**Kick-off: garden spike spotlight**

Home gardeners want to light trees, signs and house fronts without digging in a foundation. We will make a mains spotlight on a ground spike, planted by hand in damp soil. Plan for 50,000 a year.

**Fits**
- One GU10 reflector lamp, 50 mm across and 55 mm long over its pins, up to 50 W halogen, 120 V 60 Hz. The owner changes it.
- A three-core 18 AWG outdoor cord, 8 mm across, with a 2 m tail to a junction box on a circuit with residual-current protection. A tug on it must not strain the connections.

**Size**
- Head no more than 110 mm across.
- No more than 180 mm above the soil at any aim.
- At least 140 mm of spike in the soil.
- No more than 0.6 kg without the cord.

**Use**
- Aims all round, and from straight up to level. It must hold against three times the head's own weight. Simple hand tools only.
- Planting takes up to 300 N, often pressed off centre.
- A 50 N knock at the middle of the head, from the side or the front, must leave nothing bent.
- An 8 mm rod must not reach the hot window, yet at least 60% of the window's area must stay open.
- People standing to either side of the beam should see less glare.

**Environment**
- Outdoors all year, in rain, sprinkler spray and wet soil: IP66.
- Lit all evening with a 50 W lamp, with every part inside its temperature rating.

Processes and suppliers are open.

# The design

## What the brief loads and heats

Three cases set the structure.

- **Planting:** 300 N on the spike's top. Pressed 16.5 mm off the axis, it bends the spike with 300 × 16.5 = 4.95 N m.
- **Knock:** 50 N at mid-head. With the head upright this acts 100 mm above the spike, so the bracket's base sees 5 N m.
- **Weight:** the whole 0.5 kg, taken 50 mm from the tilt axis, gives 0.25 N m. Three times that is 0.75 N m.

The lamp puts 50 W into a small sealed cup. I estimate a housing temperature of about 90 °C, still to be tested. So everything inside is metal, porcelain, glass, PTFE or silicone, and the cord is a 105 °C type with sleeved cores. Such a housing burns a hand aiming the lit lamp, so the head needs a grip that stays cool enough to hold. That need is missed. The grip's length and material depend on the housing's measured temperature, and its place has to be worked out within the 110 mm, clear of bracket, beam and cord and with room for fingers beside the hot metal. The same test must then prove it.

## Layout: a cup in a fork on a spike

| Choice | Taken | Alternative | Why it loses |
|---|---|---|---|
| Head | Aluminium cup | Plastic cup | Conducts heat hundreds of times less, so heat stays at the lamp |
| Tilt axis | 9 mm ahead of the rear wall | Mid-head, 42 mm further forward | With the axis at the same height, the upright head's gland would end 3.5 mm above the bracket's base, with no room for an 8 mm cord to bend; winning that room back takes arms 42 mm longer |
| Guard | Parallel slats | Crossed grid of the same bars | 78% open one way falls to about 0.78² = 61%, which leaves no margin on the 60% asked, and one set already stops the rod |
| Bracket strip | 2.5 mm | 2 mm | Yields in the side knock (below) |
| Spike | Cast aluminium | Polypropylene, same shape | Yields near 30 MPa; planting gives 42 MPa |

The tilt axis stands 62 mm above the spike. The face has a radius of 49 mm, so a level head clears the spike's top by 13 mm.

## Holding the aim by friction

Two M4 screws clamp the bracket's ears against flat pads on the housing. At 1 N m each screw pulls about 1 / (0.2 × 0.004) = 1,250 N. A screw can turn in its thread, so I count only the ears' grip on the two pads: friction 0.2 and a 3.5 mm mean radius hold 2 × 0.2 × 1,250 × 3.5 = 1.75 N m. A wave washer under each head keeps some pressure as the powder coat settles.

A third M4 screw clamps the bracket to the spike and sets the sideways aim. With the head upright there are 47 mm between this screw's head and the housing, enough for a bit ratchet. Without a stop, the owner could wind up the mains cord and damage it. So a 3.5 mm pin, pushed 1.5 mm down out of the bracket's strip, runs in the ring cored out of the spike's hub and meets a web there, 150° either way. The head leans to both sides, so it still aims all round. There the pin bears 6.6 × cos 30° = 5.7 mm from the axis, so a 5 N m twist presses it on the web with 5,000 / 5.7 = 877 N. A round pin dents a flat web: if the aluminium gives way at twice its 160 MPa yield, the dent grows to 877 / (320 × 1.5) = 1.8 mm wide and about 0.3 mm deep, which the stop can bear. To break through, the pin must shear off the web's top 1.5 mm, held along its foot and at both ends: 877 / (3 × 5.25 + 2 × 3 × 1.5) = 35 MPa, against about 92 MPa shear yield.

## The bracket in a knock

The strip is S355 steel, 14 × 2.5 mm. In a side knock I take the 5 N m as shared equally by the two halves of the base. The weakest section is at the 4.5 mm hole, where 9.5 mm of width is left: 2,500 / (9.5 × 2.5² / 6) = 253 MPa, against 355 MPa yield. At 2 mm thick it would be 395 MPa.

A knock from the front tips the strip about its edge, 7 mm from the screw. That pulls 5,000 / 7 = 714 N, less than the screw's preload. It also twists each half of the base with 2.5 N m. Beside the swivel's stop pin two legs of 5.25 mm are left; if they take it all, they see 1,250 / (0.248 × 5.25 × 2.5²) = 154 MPa.

## A spike to push by hand

Four ribs taper to a 3.2 mm tip under a 43 mm disc. The bracket covers a 14 mm band of the disc, which leaves 14.5 mm on each side to press on. Half way in, the ribs reach 8.7 mm from the axis and their section modulus is about 118 mm³: 4,950 / 118 = 42 MPa, against about 160 MPa yield for A380.

The hub is cored to avoid a thick lump of metal. Two drains of about 3 mm let rain out of it.

## Keeping water out and the lamp within reach

The glass, 72 × 3 mm, sits in the groove of a U-section silicone ring, so it touches no metal. The bezel stops on the housing flange, and that stop sets the squeeze: 2 mm on 9.5 mm of rubber, or 21%. A tall ring is forgiving, since 0.5 mm of stack error shifts the squeeze by only 5 points.

The ring's seat is sunk 5.5 mm into the flange. With glass and ring out, the lamp's rim stands 4.7 mm above the seat with 13 mm free all round, so fingertips can twist it.

The four bezel screws lie outside the seal and the pivot holes are blind. The cord passes through an M16 gland, whose screw drives a silicone bush 1.2 mm into a conical seat. The earth core is left long, so it is the last to go taut if the cord slips.

## Slats against fingers and glare

Eight slats at 8.4 mm pitch leave gaps of 6.3 to 7.1 mm. They run square to the tilt axis, so they shade people to the left and right of the beam.

## Pieces and processes at 50,000 a year

| Piece | Material | Process | What it asks of the shape |
|---|---|---|---|
| Housing | Aluminium A380 | Die-cast with two slides; flange and seat turned; holes drilled and tapped; conversion and powder coat | Walls about 2.5 mm, drafted bosses running to the floor |
| Bezel | Aluminium A380 | Die-cast, tumbled, powder coated | Slats drafted along the pull, cored screw holes |
| Spike | Aluminium A380 | Die-cast with one slide; faced, drilled, tapped; powder coated | Parting through two ribs, drafted ribs and stop web, ejector flats |
| Bracket | Steel S355 | Progressive die; tumbled, zinc plated, powder coated | One thickness, 4 mm inside bend radius, stop pin half sheared from the strip |
| Gasket | Silicone | Compression moulded | Groove shallow enough to strip off the core |

Bought: tempered glass, lamp, porcelain lampholder with leads, crimp splices, earth tag and toothed washer, gland set, cord, and stainless screws and wave washers.

## Assembly from the cord inward

1. Put bush, thrust washer and gland screw loosely in the housing; feed the cord through to the mouth.
2. Screw down the earth tag while the cup is empty.
3. Crimp the lampholder's leads to live and neutral outside the cup.
4. Draw the cord back, screw in the holder, tighten the gland.
5. Twist in the lamp; test earth, insulation and light.
6. Stretch the gasket over the glass, lay both in, screw on the bezel crosswise.
7. Screw the bracket to the spike with its stop pin in the hub's ring, set the head between the arms, fit the pivot screws.

## Check against the brief

| Target | Verdict |
|---|---|
| 50,000 a year | Casting and pressing meet it: 2,000 working hours allow 144 s apiece. The housing's machining time and the gasket mould's cavities are to be settled with suppliers |
| GU10 lamp, 50 × 55 mm, 50 W | Met, with 2 mm to the glass |
| 8 mm cord; tug kept off connections | Cord fits, to be ordered long enough for 2 m outside the gland; pull-out force to be tested |
| Head up to 110 mm across | Met: 98 mm |
| Up to 180 mm above soil | Met: about 160 mm at worst, leaning about 30° |
| 140 mm in soil | Met: 162 mm below the disc |
| Up to 0.6 kg | Met: about 0.5 kg, which leaves about 0.1 kg for the cool grip |
| All round; straight up to level | Met: the swivel turns 150° either way and the head leans to both sides; on level ground the rim meets the soil at about 100° |
| Holds three times the head's weight | Met when freshly tightened: 1.75 N m against 0.75 N m; not shown once the paint has settled |
| Simple hand tools | Met: cross-head screwdriver, and a bit ratchet for the swivel |
| 300 N planting | Met by calculation: 42 MPa half way in, and at most about 4,950 / 68 = 73 MPa, with 55 mm in, where soil can first hold the spike upright. With only the first 30 mm in the soil the full 4.95 N m would reach yield, but to hold the spike against it the soil must press on two 15 mm lengths of rib, up to 8.4 mm across, with 4,950 / (8.4 × 15²) = 2.6 MPa. Firm damp soil gives way near 0.5 MPa, so the spike leans over before it bends, and must be started gently |
| 50 N knock | Met by calculation: bracket 253 MPa from the side; from the front its base twists at up to 154 MPa, against 205 MPa shear yield; spike ribs 23 MPa under the hub, and half way down no more than 50 × 182.5 / 118 = 77 MPa, even without support from the soil above |
| 8 mm rod; 60% open | Met: 7.1 mm widest gap, about 78% open |
| Less glare to the sides | To be tested: direct light ends about 60° off the axis in the middle and 70° near the edge |
| IP66; outdoors all year | To be tested, also in wet soil with the spike's paint scraped by planting; if it pits, it needs a low-copper alloy |
| Temperatures at 50 W | To be tested: the cup's air runs hotter than its wall, and if the cores pass 105 °C, silicone leads must replace them inside |

Weak spots, accepted unless marked open:

- A lamp 57 mm long or more does not fit.
- Sideways aiming needs the head upright.
- Aimed straight up, the window holds a pool nearly 3 mm deep over the glass. Open: hot glass and seal must be tested under it, and the bezel notched to drain if either fails.
- The bezel screws run in plain aluminium threads, which many lamp changes will wear.
- The pivots clamp on painted faces, so they may need retightening. Open: each screw must keep 750 / (2 × 0.2 × 3.5) = 536 N after hot evenings; if it doesn't, pads and ears must be masked from the paint.
- Slackened by more than two turns, the swivel's screw lets the stop pin lift over its web. Open: the mains cord can then be wound up, so the screw needs a retainer that ends its travel sooner.

The model that follows still lacks the cool grip and the retainer for the swivel's screw. Both hold up its release, since the grip guards people against burns and the retainer keeps the mains cord from being wound up.

design.py (build123d, millimetres) builds the pieces and their assembly, and ends with product, the parts list, where each made piece names the folder of its shop programs. Its other words: bodies: what moves as one, the first standing still; joins: how the copies of a body hold; joints: a tree, each at 0 in the pose drawn; holds_by: the pair that keeps a setting, or hand, or load; stops: copies that meet at the end of a range; cables: drawn only; order: each copy with the way it comes from, and how far; show: about six seconds of the product at work; stands: false if it is held, hung or bolted down; mounted: what a wall, door or bench holds; digs: goes into the ground; in_place: wound, tied or threaded where it sits; yearly: how many are made in a year; spec: the ratings, loads, sizes and flows of such a product; turn: leaves its place by turning.

FILE: design.py
"""Garden spike spotlight: a die-cast head with a louvred grille tilts in a U-bracket on a ground spike."""
from math import radians, tan

from build123d import *


FACE_D = 98
TILT = 40  # the head's lean from upright
TILT_STOP = 130  # the housing meets the spike's disc; planted on level ground, the rim meets the soil at 100
SPIKE_TURN = 45  # the spike's ribs against the pivot axis
SWIVEL_STOP = 150  # the bracket's stop pin meets the web in the spike's hub

# Housing: z runs along the beam, from the pivot axis
WALL = 2.5
DRAFT = 2
REAR_Z, STEP_Z, FLANGE_Z = -9, 14, 76
REAR_D, NECK_D, STEP_D, BODY_D = 55, 60, 64, 70
FLANGE_D, FLANGE_T, FLANGE_EDGE = 97, 5.5, 2
SEAM = 0.4  # the flange's broken edge, at the seam with the bezel
FLOOR_Z = REAR_Z + WALL
# The gasket seat is sunk so deep that fingertips reach the lamp's rim once the gasket is out
SEAT_D, SEAT_DEPTH, SEAT_CORNER, SEAT_LEAD = 76, 5.5, 0.4, 1
SEAT_Z = FLANGE_Z - SEAT_DEPTH
HAUNCH = 5.5  # under the flange, to keep the wall round the seat
PAD_D, PAD_X, PAD_H = 10, 31.1, 4  # flat pads for the bracket's ears
BOSS_W, BOSS_Z = 8, 4.5  # bosses for the pivot and earth screws
BOSS_R = 21  # centre of the pivot bosses' round ends
EARTH_R = 13  # near enough to the axis for a 28 mm collet nut to follow drill and tap into the cup
POST_D = 6.5  # lampholder posts
ENTRY_Y, ENTRY_BOSS_D, ENTRY_T, ENTRY_HOLE = 16, 21, 15.5, 9  # the cord's stuffing box in the rear wall

# Tapped holes: thread, pitch, depth of thread, depth of drill
PIVOT_TAP = (4, 0.7, 8.5, 10.5)
SPIKE_TAP = (4, 0.7, 9, 13)
POST_TAP = (3, 0.5, 7.5, 9)
EARTH_TAP = (4, 0.7, 8, 9.5)
ENTRY_TAP = (16, 1.5, 8.5, 12)  # M16 x 1.5 cable entry; the drill's point is the seat of the gland's bush
ENTRY_THREAD, ENTRY_PITCH, _, ENTRY_DEPTH = ENTRY_TAP
FACE_THREAD, FACE_PITCH, FACE_SCREW_L, FACE_HEAD_H = 4, 0.7, 12, 2.2  # the DIN 965 screws' thread and length

# Bezel: z from its underside
BEZEL_RIM, BEZEL_H, BEZEL_EDGE = 6, 7, 1.5
WINDOW_D = 60
SCREWS, SCREW_R = 4, 42.5
SINK_D, SINK_Z = 8.4, 5.6
SCREW_HOLE = 4.5
SLATS, SLAT_PITCH, SLAT_T, SLAT_DRAFT, SLAT_EDGE = 8, 8.4, 2.1, 2, 0.5
GRILLE_D, GRILLE_END, GRILLE_H, SLAT_DEPTH = 71, 9.5, 17, 4.5
RELIEF_W, RELIEF_DEPTH, RELIEF_ARC = 5, 3, 60  # lightening pockets between the screws

# Lens and gasket
LENS_D, LENS_T = 72, 3
GASKET_ID, GASKET_OD, GASKET_EDGE = 66, 75.6, 0.8
FOOT_T, GROOVE_W, LIP_T = 8.5, 2.5, 1  # the gasket under the glass, its groove, which grips the glass, and its lip over it
FOOT_SQUEEZE, LIP_SQUEEZE = 1.8, 0.2  # 21% in all; 15 to 27% at the limits of glass, gasket, seat and bezel
GASKET_H = FOOT_T + GROOVE_W + LIP_T
LENS_Z = SEAT_Z + FOOT_T - FOOT_SQUEEZE
GASKET_Z = LENS_Z + LENS_T + LIP_T - GASKET_H
LENS_RECESS = LENS_Z + LENS_T + LIP_T - LIP_SQUEEZE - FLANGE_Z

# GU10 lamp and holder (IEC 60061)
PIN_PITCH, PIN_D, PIN_HEAD_D, PIN_L, PIN_HEAD_L = 10, 3, 5, 6.5, 3
LAMP_D, LAMP_L, CAP_D, LOCK_TURN = 50, 48.5, 22, 60
HOLDER_D, HOLDER_H, HOLDER_PITCH, HOLDER_RECESS, HOLDER_GRIP = 27, 15.6, 18, 3, 6
HOLDER_FACE = HOLDER_H - HOLDER_RECESS
LAMP_GAP = 2  # to the glass
POST_Z = LENS_Z - LAMP_GAP - LAMP_L - HOLDER_FACE

# Bracket: z from its underside
STRIP_W = 14
STRIP_T = 2.5
BEND_R = 4  # as S355 of this thickness needs
PIVOT_H, EAR_TOP = 62, 8.5
BRACKET_HOLE = 4.5
ARM_LEAN = 5
EAR_DROP = 10  # the ears are set upright from here, to lie flat on their pads
EAR_PLAY = 0.2  # room for the coats of ear and pad
WAVE_T = 0.5  # the washer under each screw head is a wave washer
EAR_X = PAD_X + EAR_PLAY
BASE_X = EAR_X + (PIVOT_H - EAR_DROP - STRIP_T) * tan(radians(ARM_LEAN))

# Spike: z from its tip
SPIKE_L, DISC_D, DISC_T, DISC_EDGE = 165, 43, 3.2, 1.5
HUB_D, HUB_L, HUB_CONE = 23.5, 16, 5.5
RIB_SPAN, TIP_D, RIB_T = 31, 3.2, 2.8
SPIKE_BOSS_D = 8  # the hub is cored out round this boss
DRAIN_D, DRAIN_R = 3, 6.3  # two holes let rain out of the cored hub
STOP_D, STOP_H, STOP_R, STOP_WEB = 3.5, 1.5, 6.6, 3  # the bracket's stop pin, its distance from the axis, and the web that it meets
EJECTOR_X, EJECTORS = 6.6, [(136, 4), (111, 2.5)]  # height and diameter of each flat
EJECTOR_Y, EJECTOR_RIM_Y, EJECTOR_RIM_W = 1, 1.6, 0.9  # the flat and the raised ring round it

# Wiring
CORD_D, CORE_D = 8, 2.7  # SJOOW 18/3 outdoor cord for 105 C
CORD_END = REAR_Z + ENTRY_T + 1
GLAND_AF, GLAND_H, GLAND_L, GLAND_GAP = 17, 4, 7, 1  # the gland's hexagon stays off the housing, so that it bears on the bush
THRUST_T, BUSH_D, BUSH_BORE, BUSH_L = 0.8, 14.3, 8.2, 6.4  # the bush is squeezed 1.2
TAIL_L, TAIL_OFFSET, SOIL_Z = 180, 27, SPIKE_L + CORD_D / 2
LOCK_T, TAG_T, TAG_L, BARREL_D, BARREL_Z = 0.8, 0.6, 13, 4, 2.2
SPLICE_D, SPLICE_L, SPLICE_R, SPLICE_Z, SPLICE_TURNS = 4.5, 16, 24, 5, (60, 120)
LEAD_R, LEAD_DROP, LEAD_RISE_R, LEAD_BEND = 7, 5, 16.5, 3.5  # the holder's leads leave its back and rise beside it
LOOP_R = 24.5  # the earth core's spare length lies round the wall

UP = (Align.CENTER, Align.CENTER, Align.MIN)
DOWN = (Align.CENTER, Align.CENTER, Align.MAX)
SLOPE = tan(radians(DRAFT))
POINT = tan(radians(31))  # of a 118 degree drill

HEAD = Pos(0, 0, SPIKE_L + PIVOT_H) * Rot(TILT, 0, 0)
HOLDER = Pos(0, 0, POST_Z)
SIDES = [Rot(0, 90, 0), Rot(0, -90, 0)]
FACE_HOLES = PolarLocations(SCREW_R, SCREWS).locations
POSTS = [HOLDER * Pos(side * HOLDER_PITCH / 2, 0) for side in (1, -1)]
PIVOTS = [side * Pos(0, 0, PAD_X) for side in SIDES]
SPLICES = [HOLDER * Rot(0, 0, turn) * Pos(SPLICE_R, 0, SPLICE_Z) for turn in SPLICE_TURNS]
EARTH = Pos(0, -EARTH_R, BOSS_Z)
TAG = EARTH * Pos(0, 0, LOCK_T)
ENTRY = Pos(0, ENTRY_Y, REAR_Z) * Rot(180, 0, 0)


def half_section(*corners):
    """A section to revolve about z, through corners (r, z) or (r, z, fillet radius)."""
    with BuildSketch(Plane.XZ) as section:
        Polygon(*[c[:2] for c in corners], align=None)
        for r, z, radius in (c for c in corners if len(c) == 3):
            fillet(section.vertices().sort_by_distance((r, z))[0], radius)
    return section.sketch


def blind_hole(thread, pitch, tapped, drilled):
    """A tapped hole with its drill point, from z = 0 downward."""
    drill = (thread - pitch) / 2
    with BuildPart() as hole:
        revolve(half_section((0, 0), (thread / 2, 0), (thread / 2, -tapped), (drill, -tapped), (drill, -drilled),
                             (0, -drilled - drill * POINT)), Axis.Z)
    return hole.part


def housing_room():
    """The inside of the cup, less its bosses."""
    with BuildPart() as room:
        mouth = (BODY_D + 1) / 2 - WALL
        revolve(half_section((0, FLOOR_Z), (REAR_D / 2 - WALL, FLOOR_Z, 1), (NECK_D / 2 - WALL, STEP_Z + WALL, 1),
                             (STEP_D / 2 - WALL, STEP_Z + WALL, 1), (mouth, FLANGE_Z), (0, FLANGE_Z)), Axis.Z)
        # Two pivot bosses run down the wall to the floor
        with BuildSketch(Plane.XY.offset(BOSS_Z)):
            with PolarLocations(BOSS_R + BOSS_W / 2, 2):
                SlotCenterToCenter(BOSS_W, BOSS_W)
        extrude(amount=FLOOR_Z - BOSS_Z, taper=-DRAFT, mode=Mode.SUBTRACT)
        # Lampholder posts and earth boss
        for places, d, h in ((POSTS, POST_D, POST_Z - FLOOR_Z), ([EARTH], BOSS_W, BOSS_Z - FLOOR_Z)):
            with Locations(*places):
                Cone(d / 2 + h * SLOPE, d / 2, h, align=DOWN, mode=Mode.SUBTRACT)
        # Boss round the stuffing box
        with BuildSketch(Plane.XY.offset(REAR_Z + ENTRY_T)), Locations((0, ENTRY_Y + ENTRY_BOSS_D / 2)):
            SlotCenterToCenter(ENTRY_BOSS_D, ENTRY_BOSS_D, rotation=90)
        extrude(amount=WALL - ENTRY_T, taper=-DRAFT, mode=Mode.SUBTRACT)
        floor = room.faces().sort_by(Axis.Z)[0]
        fillet([edge for root in floor.inner_wires() for edge in root.edges()], 1)
    return room.part


def housing_cup():
    """The cup with its cast features, before the seat and the holes are cut."""
    under = FLANGE_Z - FLANGE_T
    with BuildPart() as cup:
        revolve(half_section((0, REAR_Z), (REAR_D / 2, REAR_Z, 2.5), (NECK_D / 2, STEP_Z, 0.8), (STEP_D / 2, STEP_Z, 1.2),
                             (BODY_D / 2, under - HAUNCH, 3), (BODY_D / 2 + HAUNCH, under, 1.5), (FLANGE_D / 2, under, FLANGE_EDGE),
                             (FLANGE_D / 2, FLANGE_Z - SEAM), (FLANGE_D / 2 - SEAM, FLANGE_Z), (0, FLANGE_Z)), Axis.Z)
        with Locations(*PIVOTS):
            Cone(PAD_D / 2 + 1, PAD_D / 2, PAD_H, align=DOWN)
        add(housing_room(), mode=Mode.SUBTRACT)
    return cup.part


def make_housing():
    with BuildPart() as housing:
        add(housing_cup())
        revolve(half_section((0, SEAT_Z), (SEAT_D / 2, SEAT_Z, SEAT_CORNER), (SEAT_D / 2, FLANGE_Z - SEAT_LEAD),
                             (SEAT_D / 2 + SEAT_LEAD, FLANGE_Z), (0, FLANGE_Z)), Axis.Z, mode=Mode.SUBTRACT)
        with Locations(*[Pos(0, 0, FLANGE_Z) * hole for hole in FACE_HOLES]):
            Hole(FACE_THREAD / 2, FLANGE_T + 1)
        with Locations(ENTRY):
            Hole(ENTRY_HOLE / 2, ENTRY_T)
        for places, tap in ((PIVOTS, PIVOT_TAP), (POSTS, POST_TAP), ([EARTH], EARTH_TAP), ([ENTRY], ENTRY_TAP)):
            with Locations(*places):
                add(blind_hole(*tap), mode=Mode.SUBTRACT)
    return housing.part


def bezel_room():
    """The lens recess, the window and the dome under the slats."""
    with BuildPart() as room:
        revolve(half_section((0, 0), (SEAT_D / 2 + 0.3, 0), (SEAT_D / 2, LENS_RECESS, 0.8), (WINDOW_D / 2 + 0.3, LENS_RECESS),
                             (WINDOW_D / 2, BEZEL_H), (0, BEZEL_H)), Axis.Z)
        revolve(dome(WINDOW_D, BEZEL_H, GRILLE_H - SLAT_DEPTH), Axis.Z)
    return room.part


def dome(d, z, top):
    """Half section of a ball's cap that is d across at height z."""
    radius = ((d / 2) ** 2 + (top - z) ** 2) / (2 * (top - z))
    with BuildSketch(Plane.XZ) as section:
        with BuildLine():
            Polyline((0, top), (0, z), (d / 2, z))
            RadiusArc((0, top), (d / 2, z), radius)
        make_face()
    return section.sketch


def bezel_grille():
    """Parallel slats, trimmed to a dome."""
    with BuildPart() as outline:
        revolve(half_section((0, BEZEL_RIM), (GRILLE_D / 2 + 0.6, BEZEL_RIM), (GRILLE_D / 2, GRILLE_END), (0, GRILLE_END)), Axis.Z)
        revolve(dome(GRILLE_D, GRILLE_END, GRILLE_H), Axis.Z)
    with BuildPart() as grille:
        with BuildSketch(Plane.XZ):
            with Locations((0, BEZEL_RIM)), GridLocations(SLAT_PITCH, 0, SLATS, 1):
                Trapezoid(SLAT_T, GRILLE_H - BEZEL_RIM, 90 - SLAT_DRAFT, align=(Align.CENTER, Align.MIN))
        extrude(amount=GRILLE_D, both=True)
        add(outline.part, mode=Mode.INTERSECT)
        flanks = [face for face in grille.faces().filter_by(GeomType.PLANE) if face.center().Z > BEZEL_RIM + 0.1]
        fillet([edge for flank in flanks for edge in flank.edges() if edge.center().Z > BEZEL_RIM + 0.1], SLAT_EDGE)
    return grille.part


def bezel_reliefs():
    """Pockets in the underside that keep the ring's wall even"""
    with BuildPart() as reliefs:
        with BuildSketch():
            for hole in range(SCREWS):
                with BuildLine(mode=Mode.PRIVATE):
                    arc = CenterArc((0, 0), (SEAT_D + FACE_D) / 4, (hole + 0.5) * 360 / SCREWS - RELIEF_ARC / 2, RELIEF_ARC)
                SlotArc(arc, RELIEF_W)
        extrude(amount=RELIEF_DEPTH, dir=(0, 0, 1), taper=10)
    return reliefs.part


def bezel_ring():
    """The ring with its cored, countersunk holes."""
    with BuildPart() as ring:
        revolve(half_section((WINDOW_D / 2, 0), (FACE_D / 2, 0), (FACE_D / 2 - BEZEL_RIM * SLOPE, BEZEL_RIM, BEZEL_EDGE),
                             (WINDOW_D / 2, BEZEL_H)), Axis.Z)
        with Locations(*[Pos(0, 0, SINK_Z) * hole for hole in FACE_HOLES]):
            CounterSinkHole(SCREW_HOLE / 2, SINK_D / 2, SINK_Z, counter_sink_angle=90)
            Cone(SCREW_HOLE / 2, SCREW_HOLE / 2 + SINK_Z * SLOPE, SINK_Z, align=DOWN, mode=Mode.SUBTRACT)
    return ring.part


def make_bezel():
    with BuildPart() as bezel:
        add(bezel_ring())
        add(bezel_grille())
        add(bezel_room(), mode=Mode.SUBTRACT)
        add(bezel_reliefs(), mode=Mode.SUBTRACT)
    return bezel.part


def make_gasket():
    """A ring of U section that is stretched over the lens: it seals on the seat and under the bezel, and keeps the glass off the metal"""
    bore, outside, groove = GASKET_ID / 2, GASKET_OD / 2, LENS_D / 2
    with BuildPart() as gasket:
        revolve(half_section((bore, 0), (outside, 0, 0.5), (outside, GASKET_H, GASKET_EDGE), (bore, GASKET_H), (bore, FOOT_T + GROOVE_W),
                             (groove, FOOT_T + GROOVE_W), (groove, FOOT_T), (bore, FOOT_T)), Axis.Z)
    return gasket.part


def make_bracket():
    """A strip bent to a U whose arms lean in; the screws clamp it by friction at all three holes."""
    top = PIVOT_H + EAR_TOP
    inside = [(BASE_X, STRIP_T), (EAR_X, PIVOT_H - EAR_DROP), (EAR_X, top)]
    with BuildPart() as bracket:
        with BuildSketch(Plane.XZ):
            with BuildLine() as line:
                Polyline(*[(-x, z) for x, z in reversed(inside)], *inside)
                corners = line.vertices().group_by(Axis.Y)
                fillet(corners[0], BEND_R)
                fillet(corners[1], BEND_R + STRIP_T)
                offset(amount=STRIP_T, side=Side.RIGHT)
            make_face()
        extrude(amount=STRIP_W / 2, both=True)
        with BuildSketch(Plane.YZ):
            SlotOverall(2 * top, STRIP_W, rotation=90)
            with Locations((0, PIVOT_H)):
                Circle(BRACKET_HOLE / 2, mode=Mode.SUBTRACT)
        extrude(amount=BASE_X + 2 * STRIP_T, both=True, mode=Mode.INTERSECT)
        Hole(BRACKET_HOLE / 2)
        # The swivel's stop pin is half sheared from the strip
        with Locations((-STOP_R, 0, 0)):
            Cylinder(STOP_D / 2, STOP_H, align=DOWN)
        with Locations((-STOP_R, 0, STRIP_T)):
            Cylinder(STOP_D / 2, STOP_H, align=DOWN, mode=Mode.SUBTRACT)
    return bracket.part


def spike_pocket():
    """The ring that is cored out of the hub, with its drains between the rear ribs"""
    inner, outer, floor = SPIKE_BOSS_D / 2, HUB_D / 2 - WALL, SPIKE_L - HUB_L
    with BuildPart() as pocket:
        revolve(half_section((inner, SPIKE_L), (inner + 0.6, floor - 0.5, 1), (outer - 0.6, floor + 1, 1), (outer, SPIKE_L)), Axis.Z)
        # A web is left across the ring, away from the drains, to stop the bracket's pin
        with BuildSketch(Plane.XY.offset(SPIKE_L)):
            Rectangle(HUB_D / 2, STOP_WEB, rotation=-SPIKE_TURN, align=(Align.MIN, Align.CENTER))
        extrude(amount=-HUB_L - 1, taper=-DRAFT, mode=Mode.SUBTRACT)
        with Locations((0, 0, floor + 2)), PolarLocations(DRAIN_R, 2, start_angle=45, angular_range=180):
            Cone(DRAIN_D / 2 - 0.2, DRAIN_D / 2 + 0.1, HUB_CONE + 2, align=DOWN)
    return pocket.part


def spike_body():
    """Four ribs trimmed to a cone, under a hub and a disc."""
    under, hub_end = SPIKE_L - DISC_T, SPIKE_L - HUB_L
    with BuildPart() as spike:
        with BuildSketch() as ribs:
            with PolarLocations(0, 4):
                Trapezoid(RIB_T, RIB_SPAN / 2 + 1, 90 - DRAFT, align=(Align.CENTER, Align.MIN))
            fillet(ribs.vertices().sort_by_distance((0, 0))[:4], 0.8)
        extrude(amount=under)
        revolve(half_section((0, 0), (TIP_D / 2, 0, 1.2), (RIB_SPAN / 2, under), (0, under)), Axis.Z, mode=Mode.INTERSECT)
        revolve(half_section((0, hub_end - HUB_CONE), (HUB_D / 2, hub_end, 1), (HUB_D / 2, under - 1, 0.8),
                             (DISC_D / 2, under, DISC_EDGE), (DISC_D / 2, SPIKE_L, DISC_EDGE), (0, SPIKE_L)), Axis.Z)
        # Flats for the ejector pins, each sunk in a raised ring
        rise = EJECTOR_RIM_Y - EJECTOR_Y
        for z, d in EJECTORS:
            with Locations(Plane.XZ.offset(EJECTOR_Y)), Locations((-EJECTOR_X, z), (EJECTOR_X, z)):
                Cone(d / 2 + EJECTOR_RIM_W + rise, d / 2 + EJECTOR_RIM_W, rise, align=UP)
                Cone(d / 2, d / 2 + rise / 2, rise, align=UP, mode=Mode.SUBTRACT)
    return spike.part


def make_spike():
    with BuildPart() as spike:
        add(spike_body())
        add(spike_pocket(), mode=Mode.SUBTRACT)
        with Locations((0, 0, SPIKE_L)):
            add(blind_hole(*SPIKE_TAP), mode=Mode.SUBTRACT)
    return spike.part


# Bought parts

def make_lens():
    """Tempered glass; the bezel squeezes the gasket round it and stops on the flange."""
    with BuildPart() as lens:
        Cylinder(LENS_D / 2, LENS_T, align=UP)
    return lens.part


def make_lamp():
    """GU10 reflector lamp; z = 0 is the face of its cap"""
    with BuildPart() as lamp:
        revolve(half_section((0, 0), (CAP_D / 2 - 3, 0), (CAP_D / 2, 3), (CAP_D / 2, 19, 3), (LAMP_D / 2 - 2, 33, 18),
                             (LAMP_D / 2 - 1, LAMP_L - 3), (LAMP_D / 2, LAMP_L - 3), (LAMP_D / 2, LAMP_L), (0, LAMP_L)), Axis.Z)
        with PolarLocations(PIN_PITCH / 2, 2):
            Cylinder(PIN_D / 2, PIN_L, align=DOWN)
            with Locations((0, 0, -PIN_L)):
                Cylinder(PIN_HEAD_D / 2, PIN_HEAD_L, align=UP)
    return lamp.part

def make_holder():
    """GU10 holder with two leads and two keyhole slots; the lamp's pins lock at LOCK_TURN from their entry"""
    entry = 90 + LOCK_TURN / 2
    with BuildPart() as holder:
        Cylinder(HOLDER_D / 2, HOLDER_H, align=UP)
        with Locations((0, 0, HOLDER_H)):
            Hole(CAP_D / 2 + 0.5, HOLDER_RECESS)
            with PolarLocations(HOLDER_PITCH / 2, 2):
                CounterBoreHole(3.5 / 2, 6 / 2, HOLDER_H - HOLDER_GRIP)
        for width, z, h in ((PIN_D, HOLDER_FACE - PIN_L, PIN_L), (PIN_HEAD_D, HOLDER_FACE - PIN_L, PIN_HEAD_L)):
            with BuildSketch(Plane.XY.offset(z)):
                for start in (entry, entry + 180):
                    with BuildLine(mode=Mode.PRIVATE):
                        arc = CenterArc((0, 0), PIN_PITCH / 2, start - LOCK_TURN, LOCK_TURN)
                    SlotArc(arc, width + 0.2)
            extrude(amount=h, dir=(0, 0, 1), mode=Mode.SUBTRACT)
        with Locations((0, 0, HOLDER_FACE)), PolarLocations(PIN_PITCH / 2, 2, start_angle=entry):
            Hole(PIN_HEAD_D / 2 + 0.2, PIN_L)
        arch = SPLICE_Z + SPLICE_L + LEAD_DROP
        for turn in SPLICE_TURNS:
            with BuildLine(Plane.XZ.rotated((0, 0, turn))) as lead:
                FilletPolyline((LEAD_R, 0), (LEAD_R, -LEAD_DROP), (LEAD_RISE_R, -LEAD_DROP), (LEAD_RISE_R, arch), (SPLICE_R, arch),
                               (SPLICE_R, SPLICE_Z + SPLICE_L / 2), radius=LEAD_BEND)
            with BuildSketch(), PolarLocations(LEAD_R, 1, start_angle=turn):
                Circle(CORE_D / 2)
            sweep(path=lead.line)
    return holder.part


def make_screw(d, length, head_d, head_h, sunk=False):
    """Cross-recessed screw: a pan head on z = 0, or a countersunk head under it."""
    if sunk:
        head = [(d / 2, -head_h), (head_d / 2, (head_d - d) / 2 - head_h), (head_d / 2, 0), (0, 0)]
    else:
        head = [(d / 2, 0), (head_d / 2, 0), (head_d / 2, head_h, 0.85 * head_h), (0, head_h)]
    with BuildPart() as screw:
        revolve(half_section((0, -length), (0.38 * d, -length), (d / 2, 0.12 * d - length), *head), Axis.Z)
        for plane in (Plane.XZ, Plane.YZ):
            with BuildSketch(plane), Locations((0, 0 if sunk else head_h)):
                Trapezoid(d, 0.5 * d, 55, rotation=180, align=(Align.CENTER, Align.MIN))
            extrude(amount=0.1 * d, both=True, mode=Mode.SUBTRACT)
    return screw.part


def make_washer(bore, d, t):
    with BuildPart() as washer:
        Cylinder(d / 2, t, align=UP)
        Hole(bore / 2)
    return washer.part


def make_gland():
    """Hollow pressure screw with a rounded mouth; z = 0 is the underside of its hexagon"""
    with BuildPart() as gland:
        with BuildSketch():
            RegularPolygon(GLAND_AF / 2, 6, major_radius=False)
        extrude(amount=GLAND_H)
        Cylinder(ENTRY_THREAD / 2, GLAND_L, align=DOWN)
        Hole(ENTRY_HOLE / 2)
        fillet(gland.edges().filter_by(GeomType.CIRCLE).sort_by(Axis.Z)[-1], 2)
    return gland.part


def make_bush():
    """The gland's sealing bush: the screw drives its nose into the seat, and it closes on the cord and the bore"""
    nose = (BUSH_D - BUSH_BORE) / 2 * POINT
    with BuildPart() as bush:
        revolve(half_section((BUSH_BORE / 2, 0), (BUSH_D / 2, 0), (BUSH_D / 2, -BUSH_L), (BUSH_BORE / 2, -BUSH_L - nose)), Axis.Z)
    return bush.part

def make_tag():
    """Ring terminal with its crimp barrel along +x"""
    with BuildPart() as tag:
        with BuildSketch():
            Circle(4)
            Rectangle(TAG_L, 3.4, align=(Align.MIN, Align.CENTER))
            Circle(4.3 / 2, mode=Mode.SUBTRACT)
        extrude(amount=TAG_T)
        with BuildSketch(Plane.YZ.offset(TAG_L)):
            with Locations((0, BARREL_Z)):
                Circle(BARREL_D / 2)
                Circle(CORE_D / 2, mode=Mode.SUBTRACT)
        extrude(amount=-5)
    return tag.part


def make_splice():
    """Insulated butt splice"""
    with BuildPart() as splice:
        Cylinder(SPLICE_D / 2, SPLICE_L, align=UP)
        Hole(CORE_D / 2)
    return splice.part


def at(x, y, z):
    """A point of the head, in the product's frame."""
    return list((HEAD * Pos(x, y, z)).position)


def way(x, y, z):
    """A direction of the head, in the product's frame."""
    return list(Vector(x, y, z).rotate(Axis.X, TILT))


if __name__ == "__main__":
    pan_screw, holder_screw = make_screw(4, 10, 8, 3.1), make_screw(3, 12, 5.6, 2.4)
    face_screw = make_screw(FACE_THREAD, FACE_SCREW_L, 7.5, FACE_HEAD_H, sunk=True)
    wave_washer, splice = make_washer(4.3, 9, WAVE_T), make_splice()
    ears = [HEAD * pivot * Pos(0, 0, EAR_PLAY + STRIP_T) for pivot in PIVOTS]
    base = Pos(0, 0, SPIKE_L + STRIP_T)
    thrust = HEAD * ENTRY * Pos(0, 0, GLAND_GAP - GLAND_L - THRUST_T)
    assembly = Compound(children=[
        Rot(0, 0, SPIKE_TURN) * make_spike(),  # Spike-1
        Pos(0, 0, SPIKE_L) * make_bracket(),  # Bracket-1
        base * wave_washer,  # Spring washer-1
        base * Pos(0, 0, WAVE_T) * pan_screw,  # Spike screw-1
        HEAD * make_housing(),  # Housing-1
        *[ear * wave_washer for ear in ears],  # Spring washer
        *[ear * Pos(0, 0, WAVE_T) * pan_screw for ear in ears],  # Pivot screw
        thrust * make_bush(),  # Gland bush-1
        thrust * make_washer(ENTRY_HOLE, BUSH_D, THRUST_T),  # Gland washer-1
        HEAD * ENTRY * Pos(0, 0, GLAND_GAP) * make_gland(),  # Cable gland-1
        HEAD * EARTH * make_washer(4.3, 8, LOCK_T),  # Toothed washer-1
        HEAD * TAG * make_tag(),  # Earth tag-1
        HEAD * TAG * Pos(0, 0, TAG_T) * make_screw(4, 8, 8, 3.1),  # Earth screw-1
        *[HEAD * place * splice for place in SPLICES],  # Splice
        HEAD * HOLDER * make_holder(),  # Lampholder-1
        *[HEAD * post * Pos(0, 0, HOLDER_GRIP) * holder_screw for post in POSTS],  # Holder screw
        HEAD * HOLDER * Pos(0, 0, HOLDER_FACE) * Rot(0, 0, 90 - LOCK_TURN / 2) * make_lamp(),  # Lamp-1
        HEAD * Pos(0, 0, GASKET_Z) * make_gasket(),  # Gasket-1
        HEAD * Pos(0, 0, LENS_Z) * make_lens(),  # Lens-1
        HEAD * Pos(0, 0, FLANGE_Z) * make_bezel(),  # Bezel-1
        *[HEAD * Pos(0, 0, FLANGE_Z + SINK_Z) * hole * face_screw for hole in FACE_HOLES],  # Bezel screw
    ])


def core(finish, turn, *stations):
    """One core of the cord inside the head: from the sheath's end on through (point, direction) pairs."""
    start = (Vector(0, ENTRY_Y, CORD_END) + Vector(0.6 * CORE_D, 0).rotate(Axis.Z, turn), (0, 0, 1))
    return {"d": CORE_D, "finish": finish, "through": [["head", at(*p), way(*d)] for p, d in (start, *stations)]}


def into(splice):
    """The way up into a splice, to the end of the holder's lead."""
    return [((splice * Pos(0, 0, z)).position, (0, 0, 1)) for z in (0, SPLICE_L / 2)]


def by_wall(turn, z, heading=(0, 1, 0)):
    """A point of the earth core's loop; its heading is outward, round and up."""
    return Vector(LOOP_R, 0, z).rotate(Axis.Z, turn), Vector(heading).rotate(Axis.Z, turn)


def on_soil(far, aside=0):
    """A point of the cord's tail, which runs off to the rear."""
    return list(Vector(TAIL_OFFSET + aside, far, SOIL_Z).rotate(Axis.Z, SPIKE_TURN))


def put(*names, side=1):
    """A step along the beam."""
    return {"put": list(names), "from": way(0, 0, side), "travel": 100}


def copies(name, count):
    return [f"{name}-{n + 1}" for n in range(count)]


AWAY = list(Vector(0, 1, 0).rotate(Axis.Z, SPIKE_TURN))
LIVE, NEUTRAL, GROUND = "black rubber", "white rubber", "green rubber"  # in the head they wear glass-fibre heat sleeves
BLACK = {"material": "aluminium A380", "finish": "black paint"}  # powder coat
STAINLESS = {"material": "stainless steel 304", "finish": "stainless steel"}

product = {
    "name": "Garden spike spotlight",
    "yearly": 50000,
    "pieces": {
        "Housing": {"folder": "housing", **BLACK},
        "Bezel": {"folder": "bezel", **BLACK},
        "Spike": {"folder": "spike", **BLACK},
        "Bracket": {"folder": "bracket", "material": "structural steel S355", "finish": "black paint"},  # powder on zinc
        "Gasket": {"folder": "gasket", "material": "silicone", "finish": "black rubber"},
        "Lens": {"bought": "tempered glass disc 72 x 3", "material": "glass", "finish": "clear", "grams": 31},
        "Lamp": {"bought": "GU10 halogen reflector lamp 120 V 50 W", "material": "glass", "finish": "chrome", "grams": 45},
        "Lampholder": {"bought": "GU10 porcelain lampholder 250 V 2 A with spring contacts and silicone leads",
                       "material": "porcelain", "finish": "white ceramic", "grams": 16},
        "Splice": {"bought": "crimp butt splice in a PTFE sleeve 300 V 250 C", "finish": "white plastic", "grams": 0.6},
        "Earth tag": {"bought": "ring terminal M4 for 18 AWG", "material": "brass C260", "finish": "brass", "grams": 0.5},
        "Toothed washer": {"bought": "DIN 6798 A toothed lock washer 4.3", **STAINLESS},
        "Earth screw": {"bought": "ISO7045 M4x8", **STAINLESS},
        "Holder screw": {"bought": "ISO7045 M3x12", **STAINLESS},
        "Cable gland": {"bought": "cable gland pressure screw M16 x 1.5 for 7 to 8.5 mm cord", "material": "brass C360", "finish": "nickel",
                        "threads": [{"male": True, "d": ENTRY_THREAD, "pitch": ENTRY_PITCH, "from": [0, 0, 0], "to": [0, 0, -GLAND_L]}]},
        "Gland washer": {"bought": "thrust washer for an M16 cable gland", **STAINLESS},
        "Gland bush": {"bought": "sealing bush for an M16 cable gland, 7 to 8.5 mm cord", "material": "silicone", "finish": "black rubber"},
        "Bezel screw": {"bought": "DIN 965 cross-recessed countersunk screw M4 x 12", **STAINLESS, "grams": 1,
                        "threads": [{"male": True, "d": FACE_THREAD, "pitch": FACE_PITCH,
                                     "from": [0, 0, -FACE_HEAD_H], "to": [0, 0, -FACE_SCREW_L]}]},
        "Pivot screw": {"bought": "ISO7045 M4x10", **STAINLESS},
        "Spike screw": {"bought": "ISO7045 M4x10", **STAINLESS},
        "Spring washer": {"bought": "DIN137 M4", **STAINLESS},
    },
    "bodies": {
        "spike": ["Spike-1", "Spike screw-1", "Spring washer-1"],
        "bracket": ["Bracket-1"],
        "head": ["Housing-1", "Bezel-1", "Gasket-1", "Lens-1", "Lamp-1", "Lampholder-1", "Cable gland-1", "Gland washer-1",
                 "Gland bush-1", "Toothed washer-1", "Earth tag-1", "Earth screw-1", "Spring washer-2", "Spring washer-3",
                 *copies("Splice", 2), *copies("Holder screw", 2), *copies("Bezel screw", SCREWS), *copies("Pivot screw", 2)],
    },
    # Each splice is crimped on one of the lampholder's leads, and on a core of the cord
    "joins": [[splice, "Lampholder-1", "crimp"] for splice in copies("Splice", 2)],
    "joints": [
        # Stand the head upright, slacken the spike screw under it with a bit ratchet, aim, tighten; the head leans to either side, so it aims all round
        {"name": "swivel", "type": "hinge", "on": "spike", "moves": "bracket", "at": [0, 0, SPIKE_L], "axis": [0, 0, 1],
         "range": [-SWIVEL_STOP, SWIVEL_STOP], "holds_by": ["Spring washer-1", "Bracket-1"]},
        # Slacken both pivot screws, aim, tighten; holds_by names one of the two like clamps
        {"name": "tilt", "type": "hinge", "on": "bracket", "moves": "head", "at": at(0, 0, 0), "axis": [1, 0, 0],
         "range": [-TILT_STOP - TILT, TILT_STOP - TILT], "holds_by": ["Spring washer-2", "Bracket-1"]},
    ],
    "stops": [stop for end in (1, -1) for stop in (
        {"joint": "tilt", "at": end * TILT_STOP - TILT, "between": ["Housing-1", "Spike-1"]},
        {"joint": "swivel", "at": end * SWIVEL_STOP, "between": ["Bracket-1", "Spike-1"]})],
    "cables": [
        # Supply cord, for a waterproof junction box on a switched circuit with a breaker and a 30 mA RCD
        {"d": CORD_D, "finish": "black rubber", "through": [
            ["head", at(0, ENTRY_Y, CORD_END), way(0, 0, -1)], ["head", at(0, ENTRY_Y, REAR_Z - GLAND_GAP - GLAND_H), way(0, 0, -1)],
            ["spike", [-16, 52, SOIL_Z + 20], [-1, 1, -2]], ["spike", on_soil(70), AWAY], ["spike", on_soil(TAIL_L), AWAY]]},
        *[{"d": CORE_D, "finish": finish, "through": [["spike", on_soil(TAIL_L), AWAY], ["spike", on_soil(TAIL_L + 30, 3 * side), AWAY]]}
          for side, finish in ((1, LIVE), (0, GROUND), (-1, NEUTRAL))],
        # Live and neutral are cut short and go straight to their splices
        core(LIVE, -30, *into(SPLICES[0])),
        core(NEUTRAL, 210, *into(SPLICES[1])),
        # Earth is left long, in a loop round the wall, so that it is the last to go taut if the cord slips (IEC 60598-1)
        core(GROUND, 90, by_wall(110, 10.5), by_wall(170, 11), by_wall(230, 14), by_wall(290, 18), by_wall(350, 19),
             by_wall(5, 13.5, (0, 0, -1)), by_wall(350, 8, (-0.3, -1, 0)),
             *[((TAG * Pos(x, 0, BARREL_Z)).position, (-1, 0, 0)) for x in (TAG_L, TAG_L - 3)]),
    ],
    "order": [
        # The cord is fed through the slack gland to the cup's mouth, and its long earth core is screwed down first
        # Then the splices are crimped on, the cord is drawn back as the holder goes in, and the gland is tightened
        {"group": "holder", "steps": [{"put": ["Lampholder-1"]}, put(*copies("Splice", 2), side=-1)]},
        {"group": "glass", "steps": [{"put": ["Lens-1"]}, {"put": ["Gasket-1"], "in_place": "opened"}]},
        {"group": "head", "steps": [
            {"put": ["Housing-1"]},
            put("Gland bush-1", side=-1), put("Gland washer-1", side=-1), put("Cable gland-1", side=-1),
            put("Toothed washer-1"), put("Earth tag-1"), put("Earth screw-1"),
            put("@holder"), put(*copies("Holder screw", 2)),
            {**put("Lamp-1"), "turn": {"at": at(0, 0, 0), "axis": way(0, 0, 1), "angle": LOCK_TURN}},
            put("@glass"), put("Bezel-1"), put(*copies("Bezel screw", SCREWS))]},
        {"put": ["Spike-1"]},
        *[{"put": [name], "from": [0, 0, 1], "travel": 80} for name in ("Bracket-1", "Spring washer-1", "Spike screw-1")],
        {"put": ["@head"], "from": way(0, 0, 1), "travel": 80},
        *[{"put": [name], "from": [side, 0, 0], "travel": 30}
          for n, side in ((1, 1), (2, -1)) for name in (f"Spring washer-{n + 1}", f"Pivot screw-{n}")],
    ],
    "show": [{"light": True, "seconds": 1}, {"move": {"tilt": 90 - TILT}, "seconds": 1.2},
             {"move": {"tilt": -45 - TILT}, "seconds": 1.6}, {"move": {"tilt": 0}, "seconds": 0.8},
             {"move": {"swivel": 60}, "seconds": 0.8}, {"move": {"swivel": 0}, "seconds": 0.8}],
    "stands": False,
    "mounted": ["Spike-1"],  # pushed into the soil up to its disc, not bolted down
    "digs": ["Spike-1"],
    # Heat leaves through glass and housing, which reaches about 90 C with a 50 W halogen lamp
    # The loads: pushing the spike in, and a knock on the head from the side and from the front
    "spec": {"size": [FACE_D, None, None], "grams": 500, "volts": 120, "watts": 50, "ip": 66,
             "loads": [{"on": "Spike-1", "newtons": 300, "way": [0, 0, -1], "at": [0, -DISC_D / 2 + 5, SPIKE_L]},
                       {"on": "Housing-1", "newtons": 50, "way": [1, 0, 0], "at": at(-BODY_D / 2, 0, FLANGE_Z / 2)},
                       {"on": "Housing-1", "newtons": 50, "way": [0, 1, 0], "at": at(0, -BODY_D / 2, FLANGE_Z / 2)}]},
}
